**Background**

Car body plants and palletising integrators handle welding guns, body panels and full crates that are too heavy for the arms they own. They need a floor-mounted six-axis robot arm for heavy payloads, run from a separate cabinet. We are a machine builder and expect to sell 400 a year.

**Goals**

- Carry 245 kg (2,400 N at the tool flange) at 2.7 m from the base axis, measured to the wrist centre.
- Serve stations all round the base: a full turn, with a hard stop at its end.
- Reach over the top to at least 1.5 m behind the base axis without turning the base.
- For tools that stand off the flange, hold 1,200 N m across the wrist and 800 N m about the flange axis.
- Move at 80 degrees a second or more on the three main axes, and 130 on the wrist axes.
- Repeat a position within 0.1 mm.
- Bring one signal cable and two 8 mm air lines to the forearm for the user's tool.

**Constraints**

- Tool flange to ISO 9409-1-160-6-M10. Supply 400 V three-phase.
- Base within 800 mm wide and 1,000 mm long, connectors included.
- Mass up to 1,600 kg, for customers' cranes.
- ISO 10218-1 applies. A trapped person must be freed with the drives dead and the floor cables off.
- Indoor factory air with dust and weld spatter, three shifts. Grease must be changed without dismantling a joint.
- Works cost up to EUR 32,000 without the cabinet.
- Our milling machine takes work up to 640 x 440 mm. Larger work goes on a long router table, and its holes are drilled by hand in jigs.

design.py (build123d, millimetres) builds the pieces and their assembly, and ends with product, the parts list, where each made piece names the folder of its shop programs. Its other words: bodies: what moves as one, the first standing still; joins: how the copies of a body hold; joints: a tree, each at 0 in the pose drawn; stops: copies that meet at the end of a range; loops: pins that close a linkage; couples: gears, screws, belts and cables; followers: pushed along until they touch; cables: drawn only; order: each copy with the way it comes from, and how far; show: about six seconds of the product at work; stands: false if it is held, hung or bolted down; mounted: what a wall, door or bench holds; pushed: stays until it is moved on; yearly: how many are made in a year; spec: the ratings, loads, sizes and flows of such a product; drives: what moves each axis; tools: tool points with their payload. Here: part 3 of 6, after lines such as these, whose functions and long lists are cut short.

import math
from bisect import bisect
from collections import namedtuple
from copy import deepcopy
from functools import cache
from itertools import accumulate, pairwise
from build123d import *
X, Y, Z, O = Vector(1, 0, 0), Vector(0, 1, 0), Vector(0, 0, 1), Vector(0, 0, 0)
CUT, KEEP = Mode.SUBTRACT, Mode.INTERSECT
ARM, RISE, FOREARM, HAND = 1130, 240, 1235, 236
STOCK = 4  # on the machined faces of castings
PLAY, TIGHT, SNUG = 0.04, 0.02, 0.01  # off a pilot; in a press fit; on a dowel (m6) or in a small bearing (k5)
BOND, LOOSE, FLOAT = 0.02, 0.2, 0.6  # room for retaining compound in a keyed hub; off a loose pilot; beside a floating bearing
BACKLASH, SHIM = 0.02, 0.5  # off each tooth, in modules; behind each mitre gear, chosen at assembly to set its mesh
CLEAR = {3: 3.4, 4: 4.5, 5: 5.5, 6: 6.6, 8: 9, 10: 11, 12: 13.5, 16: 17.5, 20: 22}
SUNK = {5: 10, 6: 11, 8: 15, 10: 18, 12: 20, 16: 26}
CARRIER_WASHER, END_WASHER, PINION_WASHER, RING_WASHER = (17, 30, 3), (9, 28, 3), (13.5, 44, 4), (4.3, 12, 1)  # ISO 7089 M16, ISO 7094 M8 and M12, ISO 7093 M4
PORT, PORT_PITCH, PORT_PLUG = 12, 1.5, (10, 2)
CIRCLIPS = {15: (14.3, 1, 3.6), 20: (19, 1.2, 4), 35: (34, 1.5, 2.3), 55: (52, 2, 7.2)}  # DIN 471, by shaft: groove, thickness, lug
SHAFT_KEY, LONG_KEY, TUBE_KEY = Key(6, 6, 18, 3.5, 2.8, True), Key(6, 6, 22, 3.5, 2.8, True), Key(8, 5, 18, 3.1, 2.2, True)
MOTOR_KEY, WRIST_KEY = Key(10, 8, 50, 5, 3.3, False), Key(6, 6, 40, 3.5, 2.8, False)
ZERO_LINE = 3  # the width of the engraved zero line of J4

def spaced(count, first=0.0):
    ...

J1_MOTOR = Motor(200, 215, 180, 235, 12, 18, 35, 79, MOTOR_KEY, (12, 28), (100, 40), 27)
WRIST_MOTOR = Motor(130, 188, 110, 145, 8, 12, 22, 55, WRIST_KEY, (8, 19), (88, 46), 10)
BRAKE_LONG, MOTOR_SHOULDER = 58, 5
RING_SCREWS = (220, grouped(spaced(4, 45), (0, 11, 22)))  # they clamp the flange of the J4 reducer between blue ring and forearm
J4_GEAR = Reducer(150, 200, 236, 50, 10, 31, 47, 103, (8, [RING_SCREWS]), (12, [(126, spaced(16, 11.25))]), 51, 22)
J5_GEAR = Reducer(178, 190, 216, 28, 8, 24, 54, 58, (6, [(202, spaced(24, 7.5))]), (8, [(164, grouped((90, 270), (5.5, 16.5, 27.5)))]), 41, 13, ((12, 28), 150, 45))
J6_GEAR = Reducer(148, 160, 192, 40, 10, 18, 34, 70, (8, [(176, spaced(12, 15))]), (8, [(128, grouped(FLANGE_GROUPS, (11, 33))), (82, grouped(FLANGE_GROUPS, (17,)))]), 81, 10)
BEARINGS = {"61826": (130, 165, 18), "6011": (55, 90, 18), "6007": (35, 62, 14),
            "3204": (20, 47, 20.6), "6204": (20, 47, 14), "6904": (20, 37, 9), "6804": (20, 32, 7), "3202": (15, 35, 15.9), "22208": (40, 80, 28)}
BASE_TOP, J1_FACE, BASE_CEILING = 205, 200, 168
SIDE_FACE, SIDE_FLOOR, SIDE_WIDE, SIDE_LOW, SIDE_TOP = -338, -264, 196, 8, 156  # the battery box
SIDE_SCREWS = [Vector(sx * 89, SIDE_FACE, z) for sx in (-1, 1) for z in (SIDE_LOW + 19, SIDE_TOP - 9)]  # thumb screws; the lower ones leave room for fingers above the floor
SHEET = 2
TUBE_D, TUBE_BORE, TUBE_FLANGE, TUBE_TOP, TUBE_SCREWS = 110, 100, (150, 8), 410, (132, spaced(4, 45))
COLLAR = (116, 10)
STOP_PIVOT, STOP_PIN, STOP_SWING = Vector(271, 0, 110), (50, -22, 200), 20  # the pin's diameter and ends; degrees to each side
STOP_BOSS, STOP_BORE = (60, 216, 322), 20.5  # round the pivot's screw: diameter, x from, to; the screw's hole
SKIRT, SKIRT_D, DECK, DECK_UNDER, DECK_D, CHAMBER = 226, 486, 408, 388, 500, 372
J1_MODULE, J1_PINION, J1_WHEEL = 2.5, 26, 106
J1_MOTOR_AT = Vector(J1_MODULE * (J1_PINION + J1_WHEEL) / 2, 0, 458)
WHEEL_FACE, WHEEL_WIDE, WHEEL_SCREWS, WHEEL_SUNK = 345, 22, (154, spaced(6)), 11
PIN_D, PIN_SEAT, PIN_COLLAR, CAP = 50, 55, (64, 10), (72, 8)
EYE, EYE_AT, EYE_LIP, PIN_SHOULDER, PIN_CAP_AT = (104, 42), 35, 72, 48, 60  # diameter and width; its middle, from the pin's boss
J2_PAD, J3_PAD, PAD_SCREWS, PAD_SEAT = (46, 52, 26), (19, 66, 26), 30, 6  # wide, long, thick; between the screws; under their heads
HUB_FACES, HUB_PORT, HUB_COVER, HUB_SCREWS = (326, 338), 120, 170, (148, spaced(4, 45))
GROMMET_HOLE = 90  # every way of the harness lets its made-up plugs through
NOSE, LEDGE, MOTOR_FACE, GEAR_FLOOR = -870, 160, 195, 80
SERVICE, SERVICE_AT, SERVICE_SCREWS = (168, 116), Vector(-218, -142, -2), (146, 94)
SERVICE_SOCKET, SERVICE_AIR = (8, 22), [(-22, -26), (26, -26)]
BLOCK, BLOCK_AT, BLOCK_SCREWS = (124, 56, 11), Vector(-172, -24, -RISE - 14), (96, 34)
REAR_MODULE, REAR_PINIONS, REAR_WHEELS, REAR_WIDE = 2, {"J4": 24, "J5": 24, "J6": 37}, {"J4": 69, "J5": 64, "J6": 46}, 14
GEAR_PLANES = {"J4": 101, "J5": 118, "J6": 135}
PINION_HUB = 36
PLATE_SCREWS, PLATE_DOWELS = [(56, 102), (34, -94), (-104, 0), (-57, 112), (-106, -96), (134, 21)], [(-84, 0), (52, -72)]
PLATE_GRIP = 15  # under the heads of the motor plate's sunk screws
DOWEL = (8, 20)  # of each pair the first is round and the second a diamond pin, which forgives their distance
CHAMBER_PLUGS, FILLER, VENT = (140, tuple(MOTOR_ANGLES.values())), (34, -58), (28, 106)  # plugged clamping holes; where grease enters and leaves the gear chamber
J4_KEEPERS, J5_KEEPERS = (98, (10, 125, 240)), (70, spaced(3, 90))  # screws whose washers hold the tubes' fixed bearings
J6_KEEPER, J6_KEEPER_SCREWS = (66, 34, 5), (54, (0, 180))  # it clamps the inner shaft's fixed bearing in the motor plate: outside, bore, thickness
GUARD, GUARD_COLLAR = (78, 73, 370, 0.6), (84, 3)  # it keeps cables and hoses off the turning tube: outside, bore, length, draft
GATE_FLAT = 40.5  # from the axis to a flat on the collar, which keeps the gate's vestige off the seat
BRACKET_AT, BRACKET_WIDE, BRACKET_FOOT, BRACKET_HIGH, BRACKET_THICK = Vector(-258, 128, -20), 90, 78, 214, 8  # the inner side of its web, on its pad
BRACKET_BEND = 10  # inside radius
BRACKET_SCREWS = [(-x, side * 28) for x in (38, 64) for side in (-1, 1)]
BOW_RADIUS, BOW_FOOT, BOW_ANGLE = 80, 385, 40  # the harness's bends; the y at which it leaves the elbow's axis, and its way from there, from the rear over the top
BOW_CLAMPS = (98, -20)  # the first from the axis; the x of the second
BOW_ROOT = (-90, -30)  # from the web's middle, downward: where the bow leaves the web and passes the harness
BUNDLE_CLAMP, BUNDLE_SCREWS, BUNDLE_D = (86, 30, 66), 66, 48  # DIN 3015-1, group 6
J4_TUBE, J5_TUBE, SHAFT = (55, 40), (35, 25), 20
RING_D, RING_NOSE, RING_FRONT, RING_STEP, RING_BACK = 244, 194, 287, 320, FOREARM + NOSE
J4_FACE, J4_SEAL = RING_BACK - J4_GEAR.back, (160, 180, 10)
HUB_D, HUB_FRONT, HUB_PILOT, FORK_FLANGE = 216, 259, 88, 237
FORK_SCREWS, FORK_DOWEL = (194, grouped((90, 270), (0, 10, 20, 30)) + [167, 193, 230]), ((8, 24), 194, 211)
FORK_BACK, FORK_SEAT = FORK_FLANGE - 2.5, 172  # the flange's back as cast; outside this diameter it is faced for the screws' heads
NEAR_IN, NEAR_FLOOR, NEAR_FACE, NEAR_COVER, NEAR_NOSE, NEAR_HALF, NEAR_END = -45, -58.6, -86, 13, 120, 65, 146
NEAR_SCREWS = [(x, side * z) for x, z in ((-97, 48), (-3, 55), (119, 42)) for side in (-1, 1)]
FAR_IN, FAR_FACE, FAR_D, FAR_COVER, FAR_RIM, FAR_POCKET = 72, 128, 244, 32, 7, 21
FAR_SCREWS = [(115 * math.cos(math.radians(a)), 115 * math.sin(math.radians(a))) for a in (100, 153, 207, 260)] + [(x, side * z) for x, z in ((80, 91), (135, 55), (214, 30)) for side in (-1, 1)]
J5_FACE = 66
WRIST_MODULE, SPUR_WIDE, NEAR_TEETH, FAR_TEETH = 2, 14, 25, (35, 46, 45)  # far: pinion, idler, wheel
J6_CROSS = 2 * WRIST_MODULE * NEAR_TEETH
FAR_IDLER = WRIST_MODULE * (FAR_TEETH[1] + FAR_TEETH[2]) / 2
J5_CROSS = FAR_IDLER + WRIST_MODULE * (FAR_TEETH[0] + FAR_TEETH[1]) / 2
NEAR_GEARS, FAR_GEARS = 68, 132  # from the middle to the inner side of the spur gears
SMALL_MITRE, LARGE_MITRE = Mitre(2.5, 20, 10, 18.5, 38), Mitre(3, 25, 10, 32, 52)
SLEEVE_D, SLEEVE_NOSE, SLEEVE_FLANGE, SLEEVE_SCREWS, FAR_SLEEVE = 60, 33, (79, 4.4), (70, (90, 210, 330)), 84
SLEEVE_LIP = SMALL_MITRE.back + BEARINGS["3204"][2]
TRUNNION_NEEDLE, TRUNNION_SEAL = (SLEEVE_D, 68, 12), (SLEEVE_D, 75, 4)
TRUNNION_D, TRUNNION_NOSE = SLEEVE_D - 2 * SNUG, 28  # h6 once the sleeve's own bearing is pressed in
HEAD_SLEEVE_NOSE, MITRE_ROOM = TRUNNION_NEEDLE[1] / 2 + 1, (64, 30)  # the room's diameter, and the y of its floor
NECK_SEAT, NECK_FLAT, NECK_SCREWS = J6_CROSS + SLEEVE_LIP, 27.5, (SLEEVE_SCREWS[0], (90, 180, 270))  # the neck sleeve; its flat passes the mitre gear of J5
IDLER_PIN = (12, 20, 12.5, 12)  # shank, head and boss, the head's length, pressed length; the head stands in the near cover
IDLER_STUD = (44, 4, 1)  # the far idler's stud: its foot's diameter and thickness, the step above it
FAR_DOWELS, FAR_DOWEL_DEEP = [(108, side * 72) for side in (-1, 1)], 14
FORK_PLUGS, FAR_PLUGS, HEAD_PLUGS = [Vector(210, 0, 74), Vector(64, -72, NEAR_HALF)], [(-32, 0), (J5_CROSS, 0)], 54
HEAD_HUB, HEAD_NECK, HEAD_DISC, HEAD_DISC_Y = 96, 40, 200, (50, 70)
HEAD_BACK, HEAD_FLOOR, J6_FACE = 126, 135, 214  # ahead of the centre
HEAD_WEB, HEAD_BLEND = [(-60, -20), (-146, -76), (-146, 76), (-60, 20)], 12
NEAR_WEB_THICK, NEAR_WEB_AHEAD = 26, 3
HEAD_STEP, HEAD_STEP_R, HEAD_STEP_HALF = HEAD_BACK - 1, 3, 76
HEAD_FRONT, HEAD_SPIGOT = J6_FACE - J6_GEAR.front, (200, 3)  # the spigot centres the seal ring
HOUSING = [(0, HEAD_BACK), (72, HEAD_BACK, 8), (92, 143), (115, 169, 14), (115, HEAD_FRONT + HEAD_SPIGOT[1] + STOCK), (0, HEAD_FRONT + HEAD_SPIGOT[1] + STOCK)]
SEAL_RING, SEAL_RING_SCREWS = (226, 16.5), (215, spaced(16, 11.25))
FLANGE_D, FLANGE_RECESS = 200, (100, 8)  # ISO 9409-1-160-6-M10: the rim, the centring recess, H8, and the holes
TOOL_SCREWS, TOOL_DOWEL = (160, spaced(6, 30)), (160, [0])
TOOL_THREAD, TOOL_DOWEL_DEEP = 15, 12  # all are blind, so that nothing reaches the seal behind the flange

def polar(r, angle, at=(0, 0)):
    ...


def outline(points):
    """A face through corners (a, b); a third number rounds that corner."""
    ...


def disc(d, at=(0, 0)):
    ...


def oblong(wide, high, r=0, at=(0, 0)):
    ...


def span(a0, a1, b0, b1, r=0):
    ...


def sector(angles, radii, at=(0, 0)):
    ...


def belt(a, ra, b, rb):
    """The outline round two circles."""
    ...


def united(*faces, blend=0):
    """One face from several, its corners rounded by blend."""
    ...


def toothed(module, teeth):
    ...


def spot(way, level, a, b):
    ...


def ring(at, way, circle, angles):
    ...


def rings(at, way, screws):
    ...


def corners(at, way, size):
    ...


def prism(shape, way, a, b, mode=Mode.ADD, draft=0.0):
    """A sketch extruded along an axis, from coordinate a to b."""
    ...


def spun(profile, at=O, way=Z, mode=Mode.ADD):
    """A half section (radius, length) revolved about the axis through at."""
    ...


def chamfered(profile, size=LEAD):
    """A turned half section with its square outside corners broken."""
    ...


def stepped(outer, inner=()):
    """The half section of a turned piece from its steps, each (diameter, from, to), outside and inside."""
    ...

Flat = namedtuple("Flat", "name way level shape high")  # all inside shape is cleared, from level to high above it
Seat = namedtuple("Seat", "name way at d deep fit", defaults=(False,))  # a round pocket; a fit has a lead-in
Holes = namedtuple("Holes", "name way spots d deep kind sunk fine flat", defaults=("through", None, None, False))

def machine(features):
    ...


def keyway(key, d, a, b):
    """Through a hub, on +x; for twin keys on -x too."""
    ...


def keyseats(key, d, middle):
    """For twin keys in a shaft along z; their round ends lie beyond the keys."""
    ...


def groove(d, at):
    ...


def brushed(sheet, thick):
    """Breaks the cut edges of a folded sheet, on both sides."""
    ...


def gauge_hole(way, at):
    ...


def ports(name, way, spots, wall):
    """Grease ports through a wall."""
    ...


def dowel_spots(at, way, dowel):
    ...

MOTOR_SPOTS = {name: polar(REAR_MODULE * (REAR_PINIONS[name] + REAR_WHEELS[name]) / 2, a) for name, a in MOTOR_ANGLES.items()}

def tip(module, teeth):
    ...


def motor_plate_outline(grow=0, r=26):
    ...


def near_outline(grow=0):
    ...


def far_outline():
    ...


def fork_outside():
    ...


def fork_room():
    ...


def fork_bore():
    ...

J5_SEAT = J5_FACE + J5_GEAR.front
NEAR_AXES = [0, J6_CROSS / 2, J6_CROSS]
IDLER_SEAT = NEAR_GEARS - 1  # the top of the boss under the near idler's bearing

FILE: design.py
FORK_CUTS = [
    Flat("flange", X, HUB_FRONT, disc(HUB_D + 30), STOCK + 1),
    Seat("hub pilot", X, HUB_FRONT * X, HUB_PILOT, HUB_FRONT - NECK_SEAT, True),
    Seat("neck sleeve", X, NECK_SEAT * X, SLEEVE_D, SLEEVE_LIP - SLEEVE_NOSE + 4, True),
    Flat("zero line", -Y, -HUB_D / 2 - 1, oblong(22, ZERO_LINE, ZERO_LINE / 2, (HUB_FRONT - 5, 0)), 2),
    Flat("near face", -Y, NEAR_FACE, near_outline(11), STOCK + 1),
    Flat("idler boss", -Y, -IDLER_SEAT, disc(IDLER_PIN[1] + 14, (NEAR_AXES[1], 0)), -NEAR_FACE - IDLER_SEAT + 1),
    Flat("gear case", -Y, NEAR_FLOOR, (belt((0, 0), 41, (J6_CROSS, 0), 40.5) - disc(IDLER_PIN[1], (NEAR_AXES[1], 0))).face(), NEAR_FLOOR - NEAR_FACE + 1),
    Seat("trunnion bore", -Y, NEAR_FLOOR * Y, SLEEVE_D, NEAR_IN - NEAR_FLOOR + 1, True),
    Seat("J6 cross shaft", -Y, Vector(J6_CROSS, NEAR_FLOOR, 0), SLEEVE_D, -NEAR_FLOOR - 10, True),
    Flat("far face", Y, FAR_FACE, belt((0, 0), FAR_D / 2 + 11, (J5_CROSS, 0), 69), STOCK + 1),
    Seat("reducer flange", Y, FAR_FACE * Y, J5_GEAR.flange + 1, FAR_FACE - J5_SEAT),
    Seat("reducer pilot", Y, J5_SEAT * Y, J5_GEAR.body, J5_SEAT - FAR_IN + 1, True),
    Seat("J5 cross shaft", Y, Vector(J5_CROSS, FAR_FACE, 0), FAR_SLEEVE, FAR_FACE - LARGE_MITRE.back, True),
    Seat("mitre gear way", Y, Vector(J5_CROSS, LARGE_MITRE.back, 0), 81, LARGE_MITRE.back - NECK_FLAT + 0.5),
    Flat("screw seats", -X, FORK_FLANGE, (disc(HUB_D + 30) - disc(FORK_SEAT)).face(), STOCK),
    Holes("hub screws", X, ring(HUB_FRONT * X, X, *FORK_SCREWS), CLEAR[8], HUB_FRONT - FORK_BACK + 1),
    Holes("hub dowel", X, dowel_spots(HUB_FRONT * X, X, FORK_DOWEL), FORK_DOWEL[0][0], FORK_DOWEL[0][1] / 2 + 1, "reamed"),
    Holes("zero mark", -Y, [Vector(HUB_FRONT - 7, -HUB_D / 2 - 2, z) for z in (-38, -12, 22, 38)], 4, 6, "tapped"),
    Holes("idler pin", -Y, [Vector(NEAR_AXES[1], -IDLER_SEAT, 0)], IDLER_PIN[0], IDLER_PIN[3] + 3, "reamed"),
    Holes("sleeves", -Y, [p for x in NEAR_AXES[::2] for p in ring(Vector(x, NEAR_FLOOR, 0), Y, *SLEEVE_SCREWS)], 4, 8, "tapped"),
    Holes("near cover", -Y, [spot(Y, NEAR_FACE, *at) for at in NEAR_SCREWS], 5, 12, "tapped"),
    Holes("J5 case", Y, rings(J5_SEAT * Y, Y, J5_GEAR.case_screws), 6, J5_SEAT - FAR_IN + 1, "tapped through"),
    Holes("far cover", Y, [spot(Y, FAR_FACE, *at) for at in FAR_SCREWS], 5, 12, "tapped"),
    Holes("far dowels", Y, [spot(Y, FAR_FACE, *at) for at in FAR_DOWELS], DOWEL[0] - SNUG, FAR_DOWEL_DEEP + 1, "reamed"),
    Holes("neck screws", X, ring(NECK_SEAT * X, X, *NECK_SCREWS), 4, 8, "tapped"),
    ports("grease", Z, FORK_PLUGS, 32),
    gauge_hole(Z, Vector(0, FAR_IN + 9, FAR_D / 2)),
]


def make_wrist_fork():
    with BuildPart() as p:
        add(fork_outside())
        add([fork_room(), fork_bore()], mode=CUT)
        machine(FORK_CUTS)
    return p.part


HEAD_NEAR = NEAR_IN + 2
NEEDLE_FROM, NEEDLE_TO = HEAD_NEAR + TRUNNION_SEAL[2], HEAD_NEAR + TRUNNION_SEAL[2] + TRUNNION_NEEDLE[2]
HEAD_PLUG_SPOTS = [Vector(-HEAD_BACK, 0, side * HEAD_PLUGS) for side in (-1, 1)]

@cache
def head_outside():
    with BuildPart() as p:
        spun(HOUSING, O, -X)
        prism(united(disc(HEAD_HUB), span(-HEAD_BACK - 6, 0, -HEAD_NECK, HEAD_NECK), blend=6), Y, HEAD_NEAR - STOCK, HEAD_DISC_Y[0] + 2)
        prism(Pos(-NEAR_WEB_AHEAD, 0) * outline(HEAD_WEB), Y, HEAD_NEAR - STOCK, HEAD_NEAR + NEAR_WEB_THICK)
        prism(united(disc(HEAD_DISC), outline(HEAD_WEB), blend=HEAD_BLEND), Y, HEAD_DISC_Y[0], HEAD_DISC_Y[1] - 1)
        prism(disc(HEAD_DISC), Y, HEAD_DISC_Y[1] - 1, HEAD_DISC_Y[1] + STOCK)
    return p.part


@cache
def head_room():
    with BuildPart() as p:
        r, wide, seat = J6_GEAR.body / 2 - STOCK, J6_GEAR.flange / 2 - STOCK, J6_FACE - J6_GEAR.back + STOCK
        spun([(0, 0), (SLEEVE_D / 2 - STOCK, 0), (SLEEVE_D / 2 - STOCK, HEAD_FLOOR + STOCK), (r, HEAD_FLOOR + STOCK, 4), (r, seat), (wide, seat), (wide, HEAD_FRONT + 50), (0, HEAD_FRONT + 50)], O, -X)
        prism(disc(MITRE_ROOM[0] - 2 * STOCK), Y, MITRE_ROOM[1] - STOCK, HEAD_NEAR - 40)
    return p.part


HEAD_CUTS = [
    Flat("front", -X, -HEAD_FRONT - HEAD_SPIGOT[1], disc(256), STOCK + 1),
    Flat("ring seat", -X, -HEAD_FRONT, (disc(256) - disc(HEAD_SPIGOT[0] - PLAY)).face(), HEAD_SPIGOT[1] + 1),
    Seat("reducer flange", -X, -(HEAD_FRONT + HEAD_SPIGOT[1]) * X, J6_GEAR.flange + 1, J6_GEAR.back - J6_GEAR.front + HEAD_SPIGOT[1]),
    Seat("reducer pilot", -X, (J6_GEAR.back - J6_FACE) * X, J6_GEAR.body, J6_GEAR.long - J6_GEAR.back + 1, True),
    Seat("floor", -X, (J6_GEAR.long - J6_FACE + 1) * X, 130, J6_FACE - J6_GEAR.long - 1 - HEAD_FLOOR),
    Seat("sleeve bore", -X, -HEAD_FLOOR * X, SLEEVE_D, HEAD_FLOOR - 18, True),
    Flat("near side", -Y, HEAD_NEAR, span(HEAD_STEP_R - HEAD_STEP, 64, -HEAD_STEP_HALF, HEAD_STEP_HALF, 11), STOCK + 1),
    Seat("seal", -Y, HEAD_NEAR * Y, *TRUNNION_SEAL[1:], True),
    Seat("bearing", -Y, NEEDLE_FROM * Y, TRUNNION_NEEDLE[1] - TIGHT, TRUNNION_NEEDLE[2], True),
    Seat("mitre gear room", -Y, NEEDLE_TO * Y, MITRE_ROOM[0], MITRE_ROOM[1] - NEEDLE_TO),
    Flat("far side", Y, HEAD_DISC_Y[1], disc(HEAD_DISC + 24), STOCK + 1),
    Seat("carrier pilot", Y, HEAD_DISC_Y[1] * Y, J5_GEAR.carrier, HEAD_DISC_Y[1] - J5_FACE, True),
    Holes("J6 case", -X, rings((J6_GEAR.back - J6_FACE) * X, X, J6_GEAR.case_screws), 8, 16, "tapped"),
    Holes("seal ring", -X, ring(-HEAD_FRONT * X, X, *SEAL_RING_SCREWS), 6, 12, "tapped"),
    Holes("sleeve", -X, ring(-HEAD_FLOOR * X, X, *SLEEVE_SCREWS), 4, 8, "tapped"),
    Holes("J5 carrier", -Y, rings(HEAD_DISC_Y[0] * Y, Y, J5_GEAR.face_screws), CLEAR[8], J5_FACE - HEAD_DISC_Y[0] + 1, sunk=(SUNK[8], 1)),
    Holes("carrier dowel", Y, dowel_spots(J5_FACE * Y, Y, J5_GEAR.dowel), J5_GEAR.dowel[0][0], J5_FACE - HEAD_DISC_Y[0] + 1, "reamed"),
    ports("grease", X, HEAD_PLUG_SPOTS, HEAD_FLOOR - HEAD_BACK + 1),
    gauge_hole(Z, Vector(0, HEAD_DISC_Y[0] + 9, HEAD_DISC / 2)),
]


def make_wrist_head():
    with BuildPart() as p:
        add(head_outside())
        add(head_room(), mode=CUT)
        machine(HEAD_CUTS)
        prism(span(-HEAD_STEP, -HEAD_HUB, HEAD_NEAR - 2 * STOCK, HEAD_NEAR, HEAD_STEP_R), Z, -HEAD_STEP_HALF, HEAD_STEP_HALF, CUT)
    return p.part


# ================================================================ turned pieces
def turned(profile, *features):
    with BuildPart() as p:
        spun(profile)
        machine(features)
    return p.part


def circle_of(level, screws):
    return ring(level * Z, Z, *screws)


# The cable tube stands on its flange, under the base's ceiling.
CABLE_TUBE = stepped([(TUBE_FLANGE[0], -TUBE_FLANGE[1], 0), (TUBE_D - LOOSE, 0, TUBE_TOP - BASE_CEILING)], [(TUBE_BORE, -TUBE_FLANGE[1], TUBE_TOP - BASE_CEILING)])
CABLE_TUBE_HOLES = [Holes("screws", -Z, circle_of(-TUBE_FLANGE[1], TUBE_SCREWS), CLEAR[6], TUBE_FLANGE[1] + 0.5)]


def make_cable_tube():
    return turned(CABLE_TUBE, *CABLE_TUBE_HOLES)


TUBE_COLLAR = chamfered([(TUBE_BORE / 2 - PLAY, -20), (TUBE_BORE / 2 - PLAY, 0), (COLLAR[0] / 2, 0), (COLLAR[0] / 2, COLLAR[1], 1), (45, COLLAR[1], 4), (45, -20, 2)])


def make_tube_collar():
    return turned(TUBE_COLLAR)


# The blue ring bears on the reducer's flange, and stands a little off the forearm.
RING_LONG, RING_BORE, RING_SEAT = RING_BACK - RING_FRONT - 0.3, J4_FACE + J4_GEAR.begins - 1 - RING_FRONT, J4_FACE + J4_GEAR.front - RING_FRONT
BLUE_RING = stepped([(RING_NOSE, 0, RING_STEP - RING_FRONT), (RING_D, RING_STEP - RING_FRONT, RING_LONG)],
                    [(J4_SEAL[1], 0, J4_SEAL[2] + 1), (J4_SEAL[0] + 10, J4_SEAL[2] + 1, RING_BORE), (J4_GEAR.body, RING_BORE, RING_SEAT), (J4_GEAR.flange + 1, RING_SEAT, RING_LONG)])
BLUE_RING_HOLES = [Holes("forearm screws", -Z, circle_of(RING_STEP - RING_FRONT, RING_SCREWS), CLEAR[8], RING_SEAT - RING_STEP + RING_FRONT + 1, sunk=(SUNK[8], 8))]


def make_blue_ring():
    return turned(BLUE_RING, *BLUE_RING_HOLES)


# The output hub, from its flange toward the forearm.
HUB_NOSE, HUB_BACK, HUB_SEAT = J5_CROSS + LARGE_MITRE.back - HUB_FRONT, RING_FRONT - 2 - HUB_FRONT, J4_FACE - HUB_FRONT
HUB_END, HUB_SUNK = HUB_SEAT + 6, 13
OUTPUT_HUB = stepped([(HUB_PILOT - PLAY, HUB_NOSE, 0), (HUB_D, 0, HUB_BACK), (J4_SEAL[0], HUB_BACK, HUB_END)],
                     [(BEARINGS["6007"][1] + SNUG, HUB_NOSE, HUB_NOSE + BEARINGS["6007"][2]), (55, HUB_NOSE + BEARINGS["6007"][2], HUB_SEAT), (J4_GEAR.carrier, HUB_SEAT, HUB_END)])
OUTPUT_HUB_HOLES = [Holes("J4 carrier", -Z, rings(O, Z, J4_GEAR.face_screws), CLEAR[12], HUB_SEAT + 1, sunk=(SUNK[12], HUB_SUNK)),
                    Holes("fork", -Z, circle_of(0, FORK_SCREWS), 8, 18, "tapped"),
                    Holes("fork dowel", -Z, dowel_spots(O, Z, FORK_DOWEL), FORK_DOWEL[0][0] - SNUG, FORK_DOWEL[0][1] / 2, "reamed"),
                    Holes("bearing keepers", -Z, circle_of(HUB_NOSE, J5_KEEPERS), 4, 11, "tapped")]
HUB_LINE = Flat("zero line", -X, 1 - HUB_D / 2, oblong(ZERO_LINE, HUB_BACK + 8, ZERO_LINE / 2, (0, HUB_BACK / 2)), 2)


def make_output_hub():
    return turned(OUTPUT_HUB, *OUTPUT_HUB_HOLES, HUB_LINE)


J6_SEAL = (J6_GEAR.carrier, 170, 7)
SEAL_RING_SECTION = stepped([(SEAL_RING[0], 0, SEAL_RING[1])], [(HEAD_SPIGOT[0], 0, HEAD_SPIGOT[1] + 0.5), (J6_GEAR.flange + 2, HEAD_SPIGOT[1] + 0.5, SEAL_RING[1] - J6_SEAL[2]), (J6_SEAL[1], SEAL_RING[1] - J6_SEAL[2], SEAL_RING[1])])
SEAL_RING_CUTS = [*[Seat("scallop", Z, at, 14, 9.5) for at in circle_of(SEAL_RING[1], SEAL_RING_SCREWS)], Holes("screws", Z, circle_of(SEAL_RING[1] - 9.5, SEAL_RING_SCREWS), CLEAR[6], 8)]
SEAL_RING_GAUGE = gauge_hole(X, Vector(SEAL_RING[0] / 2, 0, SEAL_RING[1] / 2))


def make_seal_ring():
    return turned(SEAL_RING_SECTION, *SEAL_RING_CUTS, SEAL_RING_GAUGE)


FLANGE_THICK = HAND - J6_FACE
TOOL_FLANGE = chamfered([(0, -4), (J6_GEAR.bore / 2 - PLAY / 2, -4), (J6_GEAR.bore / 2 - PLAY / 2, 0), (FLANGE_D / 2, 0), (FLANGE_D / 2, FLANGE_THICK, 2),
                         (FLANGE_RECESS[0] / 2, FLANGE_THICK), (FLANGE_RECESS[0] / 2, FLANGE_THICK - FLANGE_RECESS[1]), (0, FLANGE_THICK - FLANGE_RECESS[1])])
FLANGE_LEVELS, FLANGE_SUNK = (FLANGE_THICK, FLANGE_THICK - FLANGE_RECESS[1]), 8.5  # the carrier's outer screws are sunk in the face, its inner ones in the recess
TOOL_FLANGE_HOLES = [*[Holes("J6 carrier", Z, circle_of(level, (circle, [-a for a in angles])), CLEAR[8], level + 1, sunk=(SUNK[8], FLANGE_SUNK)) for level, (circle, angles) in zip(FLANGE_LEVELS, J6_GEAR.face_screws[1])],
                     gauge_hole(X, Vector(FLANGE_D / 2, 0, FLANGE_THICK / 2)),
                     Holes("tool screws", Z, circle_of(FLANGE_THICK, TOOL_SCREWS), 10, TOOL_THREAD, "tapped", flat=True),
                     Holes("tool dowel", Z, circle_of(FLANGE_THICK, TOOL_DOWEL), 10, TOOL_DOWEL_DEEP, "reamed")]


def make_tool_flange():
    return turned(TOOL_FLANGE, *TOOL_FLANGE_HOLES)


EYE_RACE = BEARINGS["22208"]
RACE_FROM, RACE_TO = (EYE_AT + side * EYE_RACE[2] / 2 for side in (-1, 1))
PIN_END, PIN_SHANK = PIN_CAP_AT - 0.5, PIN_SEAT + 0.9  # both ends stop short of their caps, which clamp the bearing and draw the shank in
PIN_JOURNAL = (EYE_RACE[0] + SNUG, RACE_FROM, PIN_END)
BALANCER_PIN = stepped([(PIN_D + TIGHT, -PIN_SHANK, 0), (PIN_COLLAR[0], 0, PIN_COLLAR[1]), (PIN_SHOULDER, PIN_COLLAR[1], RACE_FROM), PIN_JOURNAL])
BALANCER_PIN_HOLES = [Holes("cap screw", Z, [PIN_END * Z], 10, 24, "tapped"), Holes("cap screw", -Z, [-PIN_SHANK * Z], 10, 24, "tapped")]


def make_balancer_pin():
    return turned(BALANCER_PIN, *BALANCER_PIN_HOLES)


EYE_SPACER = stepped([(PIN_SHOULDER, RACE_TO, PIN_CAP_AT)], [(EYE_RACE[0] + LOOSE, RACE_TO, PIN_CAP_AT)])


def make_eye_spacer():
    return turned(EYE_SPACER)


PIN_CAP = stepped([(CAP[0], 0, CAP[1])], [(CLEAR[10], 0, 3), (SUNK[10], 3, CAP[1])])
PIN_CAP_HOLES = [Holes("jack screws", Z, circle_of(CAP[1], (52, spaced(4, 45))), 6, CAP[1] + 1, "tapped through")]


def make_pin_cap():
    return turned(PIN_CAP, *PIN_CAP_HOLES)


SLEEVE_BORE = BEARINGS["3204"][1] - TIGHT


def sleeve(seat, nose=SLEEVE_NOSE, d=SLEEVE_D - PLAY):
    """A flanged bearing sleeve, measured from the wrist's middle; its flange lies on seat."""
    end = seat + SLEEVE_FLANGE[1]
    return stepped([(d, nose, seat), (SLEEVE_FLANGE[0], seat, end)], [(SLEEVE_BORE, nose, SLEEVE_LIP), (42, SLEEVE_LIP, end)])


def sleeve_holes(seat, screws=SLEEVE_SCREWS):
    return [Holes("screws", Z, circle_of(seat + SLEEVE_FLANGE[1], screws), CLEAR[4], SLEEVE_FLANGE[1] + 0.3)]


BEARING_SLEEVE, HEAD_SLEEVE = sleeve(-NEAR_FLOOR, TRUNNION_NOSE, TRUNNION_D), sleeve(HEAD_FLOOR, HEAD_SLEEVE_NOSE)


def make_bearing_sleeve():
    return turned(BEARING_SLEEVE, *sleeve_holes(-NEAR_FLOOR))


def make_head_sleeve():
    return turned(HEAD_SLEEVE, *sleeve_holes(HEAD_FLOOR))


NECK_SLEEVE_FLAT = Flat("flat", X, NECK_FLAT, span(-44, 44, SLEEVE_NOSE - 12, SLEEVE_LIP + 16, 11), 14)


def make_neck_sleeve():
    return turned(sleeve(SLEEVE_LIP), NECK_SLEEVE_FLAT, *sleeve_holes(SLEEVE_LIP, NECK_SCREWS))


CROSS_BEARINGS = (LARGE_MITRE.back, FAR_FACE - BEARINGS["6204"][2])
CROSS_SLEEVE = stepped([(FAR_SLEEVE - PLAY, LARGE_MITRE.back, FAR_FACE)],
                       [(BEARINGS["6204"][1] - TIGHT, LARGE_MITRE.back, LARGE_MITRE.back + BEARINGS["6204"][2]), (42, LARGE_MITRE.back + BEARINGS["6204"][2], CROSS_BEARINGS[1]), (BEARINGS["6204"][1] - TIGHT, CROSS_BEARINGS[1], FAR_FACE)])


def make_cross_sleeve():
    return turned(CROSS_SLEEVE)


BEARING_SPACER = stepped([(27, LARGE_MITRE.back + BEARINGS["6204"][2], CROSS_BEARINGS[1])], [(SHAFT + LOOSE, LARGE_MITRE.back + BEARINGS["6204"][2], CROSS_BEARINGS[1])])


def make_bearing_spacer():
    return turned(BEARING_SPACER)


IDLER_RACE = BEARINGS["3202"]
IDLER_PIN_SEATS = [(IDLER_PIN[0] + SNUG + TIGHT, -IDLER_PIN[3], 0), (IDLER_RACE[0] + SNUG, 0, IDLER_RACE[2])]
IDLER_PIN_SECTION = stepped([*IDLER_PIN_SEATS, (IDLER_PIN[1] - PLAY, IDLER_RACE[2], IDLER_RACE[2] + IDLER_PIN[2])])


def make_idler_pin():
    return turned(IDLER_PIN_SECTION)


# A screw from outside draws the stud's foot into the far cover: it lifts at 160 N m, and the idler tilts it with 56.
STUD_FOOT, STUD_SEAT = -IDLER_STUD[1] - IDLER_STUD[2], (IDLER_RACE[0] + SNUG, 0, IDLER_RACE[2] + 2.5)
IDLER_STUD_SECTION = stepped([(IDLER_STUD[0] - PLAY, STUD_FOOT, -IDLER_STUD[2]), (IDLER_PIN[1], -IDLER_STUD[2], 0), STUD_SEAT])
IDLER_STUD_HOLE = Holes("screw", -Z, [STUD_FOOT * Z], 8, 15, "tapped")


def make_idler_stud():
    with BuildPart() as p:
        spun(IDLER_STUD_SECTION)
        groove(IDLER_RACE[0], IDLER_RACE[2])
        machine([IDLER_STUD_HOLE])
    return p.part


STOP_PIN_SECTION = chamfered([(0, STOP_PIN[1]), (STOP_PIN[0] / 2, STOP_PIN[1], 2), (STOP_PIN[0] / 2, STOP_PIN[2], 3), (0, STOP_PIN[2])])
STOP_PIN_HOLE = Holes("pivot", X, [STOP_PIN[0] / 2 * X], STOP_BORE, STOP_PIN[0] + 1)


def make_stop_pin():
    return turned(STOP_PIN_SECTION, STOP_PIN_HOLE)


def make_guard_tube():
    """Its collar lies under the outer ring of the tube's bearing."""
    d, bore, long, draft = GUARD
    r, rim, lean = d / 2 - LOOSE, GUARD_COLLAR[0] / 2 - LOOSE, long * math.tan(math.radians(draft))
    with BuildPart() as p:
        spun([(bore / 2, 0), (rim, 0), (rim, -GUARD_COLLAR[1]), (r, -GUARD_COLLAR[1]), (r - lean, -long), (bore / 2 - lean, -long)])
        prism(span(GATE_FLAT, d, -rim, rim), Z, -GUARD_COLLAR[1], 0, CUT)
    return p.part


# A gear: its turned blank as steps outside and inside, its teeth (module, count, from, to), the key in its bore, further features.
Gear = namedtuple("Gear", "outer inner teeth key cuts", defaults=(None, ()))


def wheel(module, teeth, a, b, bore, key=None, before=(), after=(), cuts=(), inner=None):
    outer = [*before, (tip(module, teeth), a, b), *after]
    return Gear(outer, inner or ([(bore, outer[0][1], outer[-1][2])] if bore else []), (module, teeth, a, b), key, cuts)


def geared(g):
    module, teeth, a, b = g.teeth
    with BuildPart() as p:
        spun(stepped(g.outer, g.inner))
        prism((disc(tip(module, teeth) + 6) - toothed(module, teeth)).face(), Z, a, b, CUT)
        if g.key:
            keyway(g.key, min(g.inner)[0], g.outer[0][1] - 1, g.outer[-1][2] + 1)
        machine(g.cuts)
    return p.part


WHEEL_BORE, WHEEL_SEAT = 118, CHAMBER - 1 - WHEEL_FACE
CENTRE_GEAR = wheel(J1_MODULE, J1_WHEEL, 0, WHEEL_WIDE, WHEEL_BORE, after=[(138, WHEEL_WIDE, WHEEL_SEAT), (BEARINGS["61826"][0] + TIGHT, WHEEL_SEAT, WHEEL_SEAT + BEARINGS["61826"][2])],
                    cuts=[Holes("sun screws", Z, circle_of(WHEEL_WIDE, WHEEL_SCREWS), CLEAR[8], WHEEL_WIDE + 1, sunk=(SUNK[8], WHEEL_SUNK))])
# An end screw draws each pinion against the shoulder of its motor's shaft, and each mitre gear but the middle tube's against its shim and bearing.
PINION_RECESS, J1_PINION_LONG = (PINION_WASHER[1] + 1, 16), J1_MOTOR_AT.Z - MOTOR_SHOULDER - WHEEL_FACE + 1
J1_PINION_GEAR = wheel(J1_MODULE, J1_PINION, 0, WHEEL_WIDE + 2, 0, MOTOR_KEY, after=[(54, WHEEL_WIDE + 2, J1_PINION_LONG)],
                       inner=[(PINION_RECESS[0], 0, PINION_RECESS[1]), (J1_MOTOR.shaft + BOND, PINION_RECESS[1], J1_PINION_LONG)])
END_PINION, MIDDLE_PINION, SHORT_PINION = (wheel(REAR_MODULE, REAR_PINIONS[name], 0, REAR_WIDE + 2, WRIST_MOTOR.shaft + BOND, WRIST_KEY, after=[(PINION_HUB, REAR_WIDE + 2, MOTOR_FACE - MOTOR_SHOULDER - plane + 1)])
                                           for name, plane in GEAR_PLANES.items())
# The rear wheels' hubs, from their planes; each lies between circlips and bearings, and J4's and J6's are recessed for their neighbour's.
REAR_HUBS = {"J4": (GEAR_FLOOR - GEAR_PLANES["J4"], 2), "J5": (-5, REAR_WIDE), "J6": (5, LEDGE - SHIM - GEAR_PLANES["J6"])}
J4_WHEEL = wheel(REAR_MODULE, REAR_WHEELS["J4"], 0, REAR_WIDE, 0, TUBE_KEY, [(65, REAR_HUBS["J4"][0], REAR_HUBS["J4"][0] + 2), (84, REAR_HUBS["J4"][0] + 2, 0)],
                 inner=[(J4_TUBE[0] + BOND, *REAR_HUBS["J4"]), (72, REAR_HUBS["J4"][1], REAR_WIDE)])
J5_WHEEL = wheel(REAR_MODULE, REAR_WHEELS["J5"], 0, REAR_WIDE, J5_TUBE[0] + BOND, TUBE_KEY, [(52, REAR_HUBS["J5"][0], 0)])
J6_WHEEL = wheel(REAR_MODULE, REAR_WHEELS["J6"], 0, REAR_WIDE, 0, SHAFT_KEY, after=[(J6_KEEPER[1] - 3, REAR_WIDE, REAR_HUBS["J6"][1])], inner=[(42, 0, REAR_HUBS["J6"][0]), (SHAFT + BOND, *REAR_HUBS["J6"])])
SMALL_TOE, LARGE_TOE = (m.toe + 0.5 for m in (SMALL_MITRE, LARGE_MITRE))  # the shafts end just inside the gears
SMALL_KEY_AT, LARGE_KEY_AT = (m.back - SHIM - SHAFT_KEY.long / 2 - 0.1 for m in (SMALL_MITRE, LARGE_MITRE))


def mitre_seat(toe, key_at):
    return [*keyseats(SHAFT_KEY, SHAFT, key_at), Holes("end screw", -Z, [toe * Z], 8, 15, "tapped")]


NEAR_PINION = wheel(WRIST_MODULE, NEAR_TEETH, NEAR_GEARS, NEAR_GEARS + SPUR_WIDE, 0, before=[(SHAFT + SNUG, SMALL_TOE, SLEEVE_LIP), (27, SLEEVE_LIP, NEAR_GEARS)], cuts=mitre_seat(SMALL_TOE, SMALL_KEY_AT))
FAR_PINION = wheel(WRIST_MODULE, FAR_TEETH[0], FAR_GEARS, FAR_GEARS + SPUR_WIDE, 0, before=[(SHAFT + SNUG, LARGE_TOE, FAR_FACE), (27, FAR_FACE, FAR_GEARS)], cuts=mitre_seat(LARGE_TOE, LARGE_KEY_AT))
FAR_HUB = (J5_FACE + J5_GEAR.long + 1, FAR_FACE + FAR_POCKET - SHIM)
FAR_WHEEL = wheel(WRIST_MODULE, FAR_TEETH[2], 0, SPUR_WIDE, SHAFT + BOND, LONG_KEY, [(34, FAR_HUB[0] - FAR_GEARS, 0)], [(34, SPUR_WIDE, FAR_HUB[1] - FAR_GEARS)])
IDLER_LIP = IDLER_SEAT - NEAR_GEARS + IDLER_RACE[2]
IDLER_BORE = [(IDLER_RACE[1] - TIGHT, 0, IDLER_LIP), (31, IDLER_LIP, IDLER_LIP + 1.6)]
NEAR_IDLER, FAR_IDLER_GEAR = (wheel(WRIST_MODULE, teeth, 0, SPUR_WIDE, 0, after=[(42, SPUR_WIDE, IDLER_BORE[1][2])])._replace(inner=IDLER_BORE) for teeth in (NEAR_TEETH, FAR_TEETH[1]))


def make_centre_gear():
    return geared(CENTRE_GEAR)


def make_j1_pinion():
    return geared(J1_PINION_GEAR)


def make_end_pinion():
    return geared(END_PINION)


def make_middle_pinion():
    return geared(MIDDLE_PINION)


def make_short_pinion():
    return geared(SHORT_PINION)


def make_j4_gear():
    return geared(J4_WHEEL)


def make_j5_gear():
    return geared(J5_WHEEL)


def make_j6_gear():
    return geared(J6_WHEEL)


def make_near_pinion():
    return geared(NEAR_PINION)


def make_near_idler():
    return geared(NEAR_IDLER)


def make_far_pinion():
    return geared(FAR_PINION)


def make_far_idler():
    return geared(FAR_IDLER_GEAR)


def make_far_wheel():
    return geared(FAR_WHEEL)


# The first mitre gear of J6 has a shaft and a bearing of its own in the fork's neck, measured from the gear's apex. The long inner shaft slides in its socket,
# so the forearm's length and warmth don't reach the mesh. The cross hole lets the broach run out.
SOCKET_FLOOR, SOCKET_MOUTH, SOCKET_KEYS, END_PLAY = 66, 97, 72, 1.5
NECK_SHAFT = stepped([(SHAFT + SNUG, SMALL_TOE, SLEEVE_LIP), (27, SLEEVE_LIP, SOCKET_FLOOR - 4), (32, SOCKET_FLOOR - 4, SOCKET_MOUTH)], [(0, SMALL_TOE, SOCKET_FLOOR), (SHAFT + PLAY, SOCKET_FLOOR, SOCKET_MOUTH)])
NECK_SHAFT_CUTS = [*mitre_seat(SMALL_TOE, SMALL_KEY_AT), Holes("run-out", X, [Vector(16, 0, SOCKET_KEYS)], 10, 33)]


def make_neck_shaft():
    with BuildPart() as p:
        spun(NECK_SHAFT)
        machine(NECK_SHAFT_CUTS)
        keyway(LONG_KEY, SHAFT + PLAY, SOCKET_KEYS, SOCKET_MOUTH + 1)
    return p.part


def rear_hub(name):
    """Where a rear wheel's hub begins and ends, from the wrist's centre."""
    return [FOREARM + GEAR_PLANES[name] + end for end in REAR_HUBS[name]]


# The three shafts in the forearm lie along z, measured from the wrist's centre: steps outside and inside, keys as (key, middle), where their circlips begin.
Shaft = namedtuple("Shaft", "outer inner keys clips")
SUN_SOCKET = (J4_FACE + J4_GEAR.long + 8, 30)
# A seal at each end of each tube keeps the gear rooms from draining into the gaps between the three shafts; the rear one of the outer tube lies inside its needle bearing.
NEEDLE, OUTER_SEAL, TUBE_SEAL = (J5_TUBE[0], 42, 16), (J5_TUBE[0], 42, 4), (SHAFT, 26, 4)
J4_BEARING, J5_BEARING = FOREARM + GEAR_FLOOR - BEARINGS["6011"][2], HUB_FRONT + HUB_NOSE  # the fixed bearings of the two tubes
J4_ENDS, J5_ENDS = (SUN_SOCKET[0], rear_hub("J4")[1] + 6), (J5_CROSS + LARGE_MITRE.toe - 4.5, rear_hub("J5")[1] + 4.5)
J6_CLIP, J6_STUB = FOREARM + LEDGE + BEARINGS["6904"][2], 3  # behind the inner shaft's fixed bearing: its circlip, and the shaft's end
J6_ENDS = (J6_CROSS + SOCKET_FLOOR + END_PLAY, J6_CLIP + J6_STUB)
OUTER_SEALS, TUBE_SEALS = (J4_ENDS[0], J4_ENDS[1] - NEEDLE[2] - OUTER_SEAL[2]), (J5_ENDS[0], J5_ENDS[1] - TUBE_SEAL[2])


def recessed(ends, bore, d, seals, wide):
    """The steps inside a tube with a recess at each end, down to the seals that begin there."""
    return [(d, ends[0], seals[0] + wide), (bore, seals[0] + wide, seals[1]), (d, seals[1], ends[1])]


J4_SHAFT = Shaft([(J4_TUBE[0], *J4_ENDS)], recessed(J4_ENDS, J4_TUBE[1], NEEDLE[1] - 2 * TIGHT, OUTER_SEALS, OUTER_SEAL[2]),
                 [(TUBE_KEY, SUN_SOCKET[0] + SUN_SOCKET[1] / 2), (TUBE_KEY, sum(rear_hub("J4")) / 2)], [J4_BEARING - CIRCLIPS[55][1], rear_hub("J4")[1]])
J5_SHAFT = Shaft([(J5_TUBE[0], *J5_ENDS)], recessed(J5_ENDS, J5_TUBE[1], TUBE_SEAL[1], TUBE_SEALS, TUBE_SEAL[2]),
                 [(TUBE_KEY, J5_CROSS + LARGE_KEY_AT), (TUBE_KEY, sum(rear_hub("J5")) / 2)],
                 [J5_CROSS + LARGE_MITRE.toe - CIRCLIPS[35][1], J5_BEARING + BEARINGS["6007"][2], rear_hub("J5")[0] - CIRCLIPS[35][1], rear_hub("J5")[1]])
J6_SHAFT = Shaft([(SHAFT, *J6_ENDS)], [], [(LONG_KEY, J6_CROSS + SOCKET_MOUTH - LONG_KEY.long / 2 - 1), (SHAFT_KEY, sum(rear_hub("J6")) / 2)], [rear_hub("J6")[0] - CIRCLIPS[20][1], J6_CLIP])


def shaft_keyseats(s):
    return [seat for key, at in s.keys for seat in keyseats(key, s.outer[0][0], at)]


def shaft(s):
    with BuildPart() as p:
        spun(stepped(s.outer, s.inner))
        for at in s.clips:
            groove(s.outer[0][0], at)
        machine(shaft_keyseats(s))
    return p.part


def make_j4_tube():
    return shaft(J4_SHAFT)


def make_j5_tube():
    return shaft(J5_SHAFT)


def make_j6_shaft():
    return shaft(J6_SHAFT)


INPUT_SOCKET = 31
INPUT_END = J6_FACE - J6_GEAR.long + 4 + INPUT_SOCKET
INPUT_SHAFT = stepped([(SHAFT + SNUG, SMALL_TOE, SLEEVE_LIP), (27, SLEEVE_LIP, INPUT_END - INPUT_SOCKET), (SHAFT - PLAY, INPUT_END - INPUT_SOCKET, INPUT_END)])
INPUT_KEY_AT = INPUT_END - INPUT_SOCKET / 2
INPUT_SHAFT_CUTS = [*mitre_seat(SMALL_TOE, SMALL_KEY_AT), *keyseats(LONG_KEY, SHAFT, INPUT_KEY_AT)]


def make_input_shaft():
    return turned(INPUT_SHAFT, *INPUT_SHAFT_CUTS)


# ================================================================ milled pieces; they lie on z = 0
PLATE_THICK = MOTOR_FACE - LEDGE

MOTOR_PLATE_CUTS = [
    *[Seat("motor pilot", Z, Vector(*at, PLATE_THICK), WRIST_MOTOR.pilot, 5, True) for at in MOTOR_SPOTS.values()],
    *[Seat("pinion way", Z, Vector(*at, PLATE_THICK - 5), tip(REAR_MODULE, REAR_PINIONS[name]) + 4, PLATE_THICK - 4.5) for name, at in MOTOR_SPOTS.items()],
    Seat("J6 shaft bearing", -Z, O, BEARINGS["6904"][1] + SNUG, BEARINGS["6904"][2], True),
    Seat("bearing relief", -Z, BEARINGS["6904"][2] * Z, 31, 1),
    Seat("circlip room", -Z, (BEARINGS["6904"][2] + 1) * Z, 28, J6_STUB),
    Holes("dowels", -Z, [Vector(*at, 0) for at in PLATE_DOWELS], DOWEL[0] + TIGHT, DOWEL[1] / 2 + 2, "reamed"),
    Holes("motors", Z, [p for at in MOTOR_SPOTS.values() for p in ring(Vector(*at, PLATE_THICK), Z, WRIST_MOTOR.circle, spaced(4, 45))], 8, 15, "tapped"),
    Flat("vent groove", -Z, 5, belt(VENT, 5.5, (18, 64), 5), 6),
    Holes("grease plugs", Z, [Vector(*at, PLATE_THICK) for at in (FILLER, VENT)], PORT, 16, "tapped", fine=PORT_PITCH),
    Holes("grease ways", -Z, [Vector(*at, 0) for at in (FILLER, VENT)], 8, PLATE_THICK - 19, "blind"),
    Holes("screws", Z, [Vector(*at, PLATE_THICK) for at in PLATE_SCREWS], CLEAR[8], PLATE_THICK + 0.5, sunk=(SUNK[8], PLATE_THICK - PLATE_GRIP)),
    Holes("keeper screws", Z, circle_of(PLATE_THICK, J6_KEEPER_SCREWS), CLEAR[5], PLATE_THICK + 0.5, sunk=(SUNK[5], PLATE_THICK - PLATE_GRIP)),
]


def make_motor_plate():
    with BuildPart() as p:
        prism(motor_plate_outline(), Z, 0, PLATE_THICK)
        machine(MOTOR_PLATE_CUTS)
    return p.part


NEAR_COVER_EDGE, FAR_COVER_EDGE = 8, 6
NEAR_COVER_CUTS = [Flat("relief", -Z, 4, belt((0, 0), 36, (J6_CROSS, 0), 35.5), 5),
                   Seat("idler pin", -Z, Vector(NEAR_AXES[1], 0, 4), IDLER_PIN[1], 6, True),
                   Holes("screws", Z, [Vector(*at, NEAR_COVER) for at in NEAR_SCREWS], CLEAR[5], NEAR_COVER + 0.5, sunk=(SUNK[5], 6))]


def make_near_cover():
    with BuildPart() as p:
        prism(near_outline(-1), Z, 0, NEAR_COVER)
        fillet(p.faces().sort_by(Axis.Z)[-1].edges(), NEAR_COVER_EDGE)
        machine(NEAR_COVER_CUTS)
    return p.part


def far_train(grow):
    radii = [tip(WRIST_MODULE, n) / 2 + grow for n in FAR_TEETH]
    return united(belt((0, 0), radii[2], (FAR_IDLER, 0), radii[1]), belt((FAR_IDLER, 0), radii[1] - 4, (J5_CROSS, 0), radii[0]), blend=8)


def far_hump():
    return united(belt((0, 0), 62, (FAR_IDLER, 0), 58), belt((FAR_IDLER, 0), 48, (J5_CROSS, 0), 44), blend=12)


STUD_FLOOR = FAR_GEARS + SPUR_WIDE + NEAR_GEARS - IDLER_SEAT - STUD_FOOT - FAR_FACE
FAR_COVER_CUTS = [Flat("gear case", -Z, FAR_POCKET, far_train(2), FAR_POCKET + 1),
                  Seat("idler stud", -Z, Vector(FAR_IDLER, 0, FAR_POCKET), IDLER_STUD[0], STUD_FLOOR - FAR_POCKET, True),
                  Seat("bearing", -Z, FAR_POCKET * Z, BEARINGS["6804"][1] - TIGHT, BEARINGS["6804"][2], True),
                  Seat("bearing relief", -Z, (FAR_POCKET + BEARINGS["6804"][2]) * Z, 28, 1),
                  Holes("dowels", -Z, [Vector(*at, 0) for at in FAR_DOWELS], DOWEL[0] + TIGHT, FAR_RIM + 0.5, "reamed"),
                  Holes("stud screw", Z, [Vector(FAR_IDLER, 0, FAR_COVER)], CLEAR[8], FAR_COVER - STUD_FLOOR + 0.5),
                  ports("grease", Z, [Vector(*at, FAR_COVER) for at in FAR_PLUGS], FAR_COVER - FAR_POCKET + 0.5),
                  Holes("screws", Z, [Vector(*at, FAR_RIM) for at in FAR_SCREWS], CLEAR[5], FAR_RIM + 0.5)]


def make_far_cover():
    with BuildPart() as p:
        prism(far_outline(), Z, 0, FAR_RIM)
        prism(far_hump(), Z, FAR_RIM, FAR_COVER)
        fillet(p.faces().sort_by(Axis.Z)[-1].edges(), FAR_COVER_EDGE)
        machine(FAR_COVER_CUTS)
    return p.part


BLOCK_RIB = (44, 26)
BLOCK_CUTS = [*[Flat("wing", Z, BLOCK[2], span(side * BLOCK_RIB[0] / 2, side * (BLOCK[0] / 2 + 12), -BLOCK[1] / 2 - 12, BLOCK[1] / 2 + 12, 9), BLOCK_RIB[1]) for side in (-1, 1)],
              Holes("screws", Z, corners(BLOCK[2] * Z, Z, BLOCK_SCREWS), CLEAR[8], BLOCK[2] + 0.5)]


def make_elbow_block():
    with BuildPart() as p:
        prism(oblong(*BLOCK[:2], 3), Z, 0, BLOCK_RIB[1])
        machine(BLOCK_CUTS)
    return p.part


def pad_cuts(pad):
    return [Holes("screws", Z, [Vector(0, side * PAD_SCREWS / 2, pad[2]) for side in (-1, 1)], CLEAR[6], pad[2] + 0.5, sunk=(SUNK[6], pad[2] - PAD_SEAT))]


def stop_pad(pad):
    with BuildPart() as p:
        prism(oblong(*pad[:2], 2), Z, 0, pad[2])
        machine(pad_cuts(pad))
    return p.part


def make_shoulder_pad():
    return stop_pad(J2_PAD)


def make_elbow_pad():
    return stop_pad(J3_PAD)


# ================================================================ cut from sheet; they lie on z = 0
def pierced(face, *holes):
    return face.cut(*holes).face()


def cut_from(face, thick):
    with BuildPart() as p:
        extrude(face, thick, dir=Z)
    return p.part


SIDE_MIDDLE = (SIDE_LOW + SIDE_TOP) / 2


def side_cover_flat():
    return pierced(oblong(SIDE_WIDE, SIDE_TOP - SIDE_LOW, 6), *[disc(CLEAR[5], (p.X, p.Z - SIDE_MIDDLE)) for p in SIDE_SCREWS])


def make_side_cover():
    return cut_from(side_cover_flat(), SHEET)


SOCKET_D, FITTING_D, SERVICE_THICK = 24, 14, 3


def service_plate_flat():
    return pierced(oblong(*SERVICE, 6), disc(SOCKET_D + 0.4, SERVICE_SOCKET), *[disc(FITTING_D + 0.4, at) for at in SERVICE_AIR], *[disc(CLEAR[5], (p.X, p.Y)) for p in corners(O, Z, SERVICE_SCREWS)])


def make_service_plate():
    return cut_from(service_plate_flat(), SERVICE_THICK)


def entry_cover_flat():
    return pierced(disc(HUB_COVER), disc(GROMMET_HOLE), *[disc(CLEAR[6], polar(HUB_SCREWS[0] / 2, a)) for a in HUB_SCREWS[1]])


def make_entry_cover():
    return cut_from(entry_cover_flat(), SERVICE_THICK)


KEEPER_TAPS = Holes("screws", Z, circle_of(J6_KEEPER[2], J6_KEEPER_SCREWS), 5, J6_KEEPER[2] + 1, "tapped through")


def bearing_keeper_flat():
    return pierced(disc(J6_KEEPER[0]), disc(J6_KEEPER[1]))


def make_bearing_keeper():
    with BuildPart() as p:
        extrude(bearing_keeper_flat(), J6_KEEPER[2], dir=Z)
        machine([KEEPER_TAPS])
    return p.part


# The harness bracket: its foot lies on z = 0, its web rises behind x = 0, and its y points down. The bow folds off the web toward the elbow's axis.
BRACKET_CLAMP, BOW_TOP = BRACKET_HIGH - BUNDLE_CLAMP[1] / 2 - 3, BOW_FOOT + BOW_RADIUS - BUNDLE_CLAMP[2] / 2 - BRACKET_AT.Y
BRACKET_KNEE, BOW_HIGH = BRACKET_BEND + BRACKET_THICK, BRACKET_AT.Z + RISE  # the outside radius; the web's middle above the elbow's axis
BOW_SEATS = [(polar(BOW_CLAMPS[0], BOW_ANGLE), BOW_ANGLE), ((BOW_CLAMPS[1], BOW_HIGH), 180)]  # the clamps as (x, z) from the elbow's axis, and the harness's way in them


def on_bow(x, z, *corner):
    """A place measured from the elbow's axis."""
    return x - BRACKET_AT.X, BOW_HIGH - z, *corner


def by_clamp(k, ahead, beside, *corner):
    at, way = BOW_SEATS[k]
    return on_bow(*polar(beside, way + 90, polar(ahead, way, at)), *corner)


BRACKET_WEB = [(BRACKET_WIDE / 2, BRACKET_KNEE), (BRACKET_WIDE / 2, BRACKET_HIGH, 10), (BOW_ROOT[1], BRACKET_HIGH + 22, 6), (BOW_ROOT[1], BOW_TOP - BRACKET_KNEE),
               (BOW_ROOT[0], BOW_TOP - BRACKET_KNEE), (BOW_ROOT[0], BRACKET_HIGH + 16, 20), (-BRACKET_WIDE / 2, 150, 20), (-BRACKET_WIDE / 2, BRACKET_KNEE)]  # as (y, z)
BOW_PLATE = [(BRACKET_BEND, BOW_ROOT[0]), (BRACKET_BEND + 30, BOW_ROOT[0], 60), on_bow(50, 258, 80), on_bow(132, 160, 80), by_clamp(0, 17, -45, 20), by_clamp(0, -17, -45, 6), by_clamp(0, -17, 45, 6),
             on_bow(60, 174, 30), by_clamp(1, 20, 45, 20), on_bow(-150, BOW_HIGH - BOW_ROOT[1], 60), (BRACKET_BEND, BOW_ROOT[1])]
BRACKET_HOLE_ROWS = [Holes("screws", Z, [Vector(*at, BRACKET_THICK) for at in BRACKET_SCREWS], CLEAR[8], BRACKET_THICK + 1),
                     Holes("clamp", X, [Vector(0, side * BUNDLE_SCREWS / 2, BRACKET_CLAMP) for side in (-1, 1)], 6, BRACKET_THICK + 1, "tapped through"),
                     Holes("bow clamps", Z, [Vector(*by_clamp(k, 0, side * BUNDLE_SCREWS / 2), BOW_TOP) for k in (0, 1) for side in (-1, 1)], 6, BRACKET_THICK + 1, "tapped through")]


def make_harness_bracket():
    t, r, knee = BRACKET_THICK, BRACKET_BEND, BRACKET_KNEE
    with BuildPart() as p:
        prism(span(-BRACKET_FOOT, -knee, -BRACKET_WIDE / 2, BRACKET_WIDE / 2), Z, 0, t)
        prism(sector((-90, 0), (r, knee), (-knee, knee)), Y, -BRACKET_WIDE / 2, BRACKET_WIDE / 2)
        prism(outline(BRACKET_WEB), X, -t, 0)
        prism(sector((90, 180), (r, knee), (r, BOW_TOP - knee)), Y, *BOW_ROOT)
        prism(outline(BOW_PLATE), Z, BOW_TOP - t, BOW_TOP)
        brushed(p, t)
        machine(BRACKET_HOLE_ROWS)
    return p.part


# Two plates on the forearm's side, to which a user's cables are tied; measured from their upper screw.
TIE_PLATES = [[(-12, 12, 4), (-12, -33, 3), (-43, -33, 4), (-43, -56, 3), (-80, -56, 4), (-80, -106, 4), (8, -106, 4), (8, -44, 0), (12, -40, 0), (12, 12, 4)],
              [(-13, 13, 4), (-13, -62, 3), (-4, -70, 0), (-4, -128, 4), (22, -128, 4), (22, -70, 0), (13, -62, 3), (13, 13, 4)]]
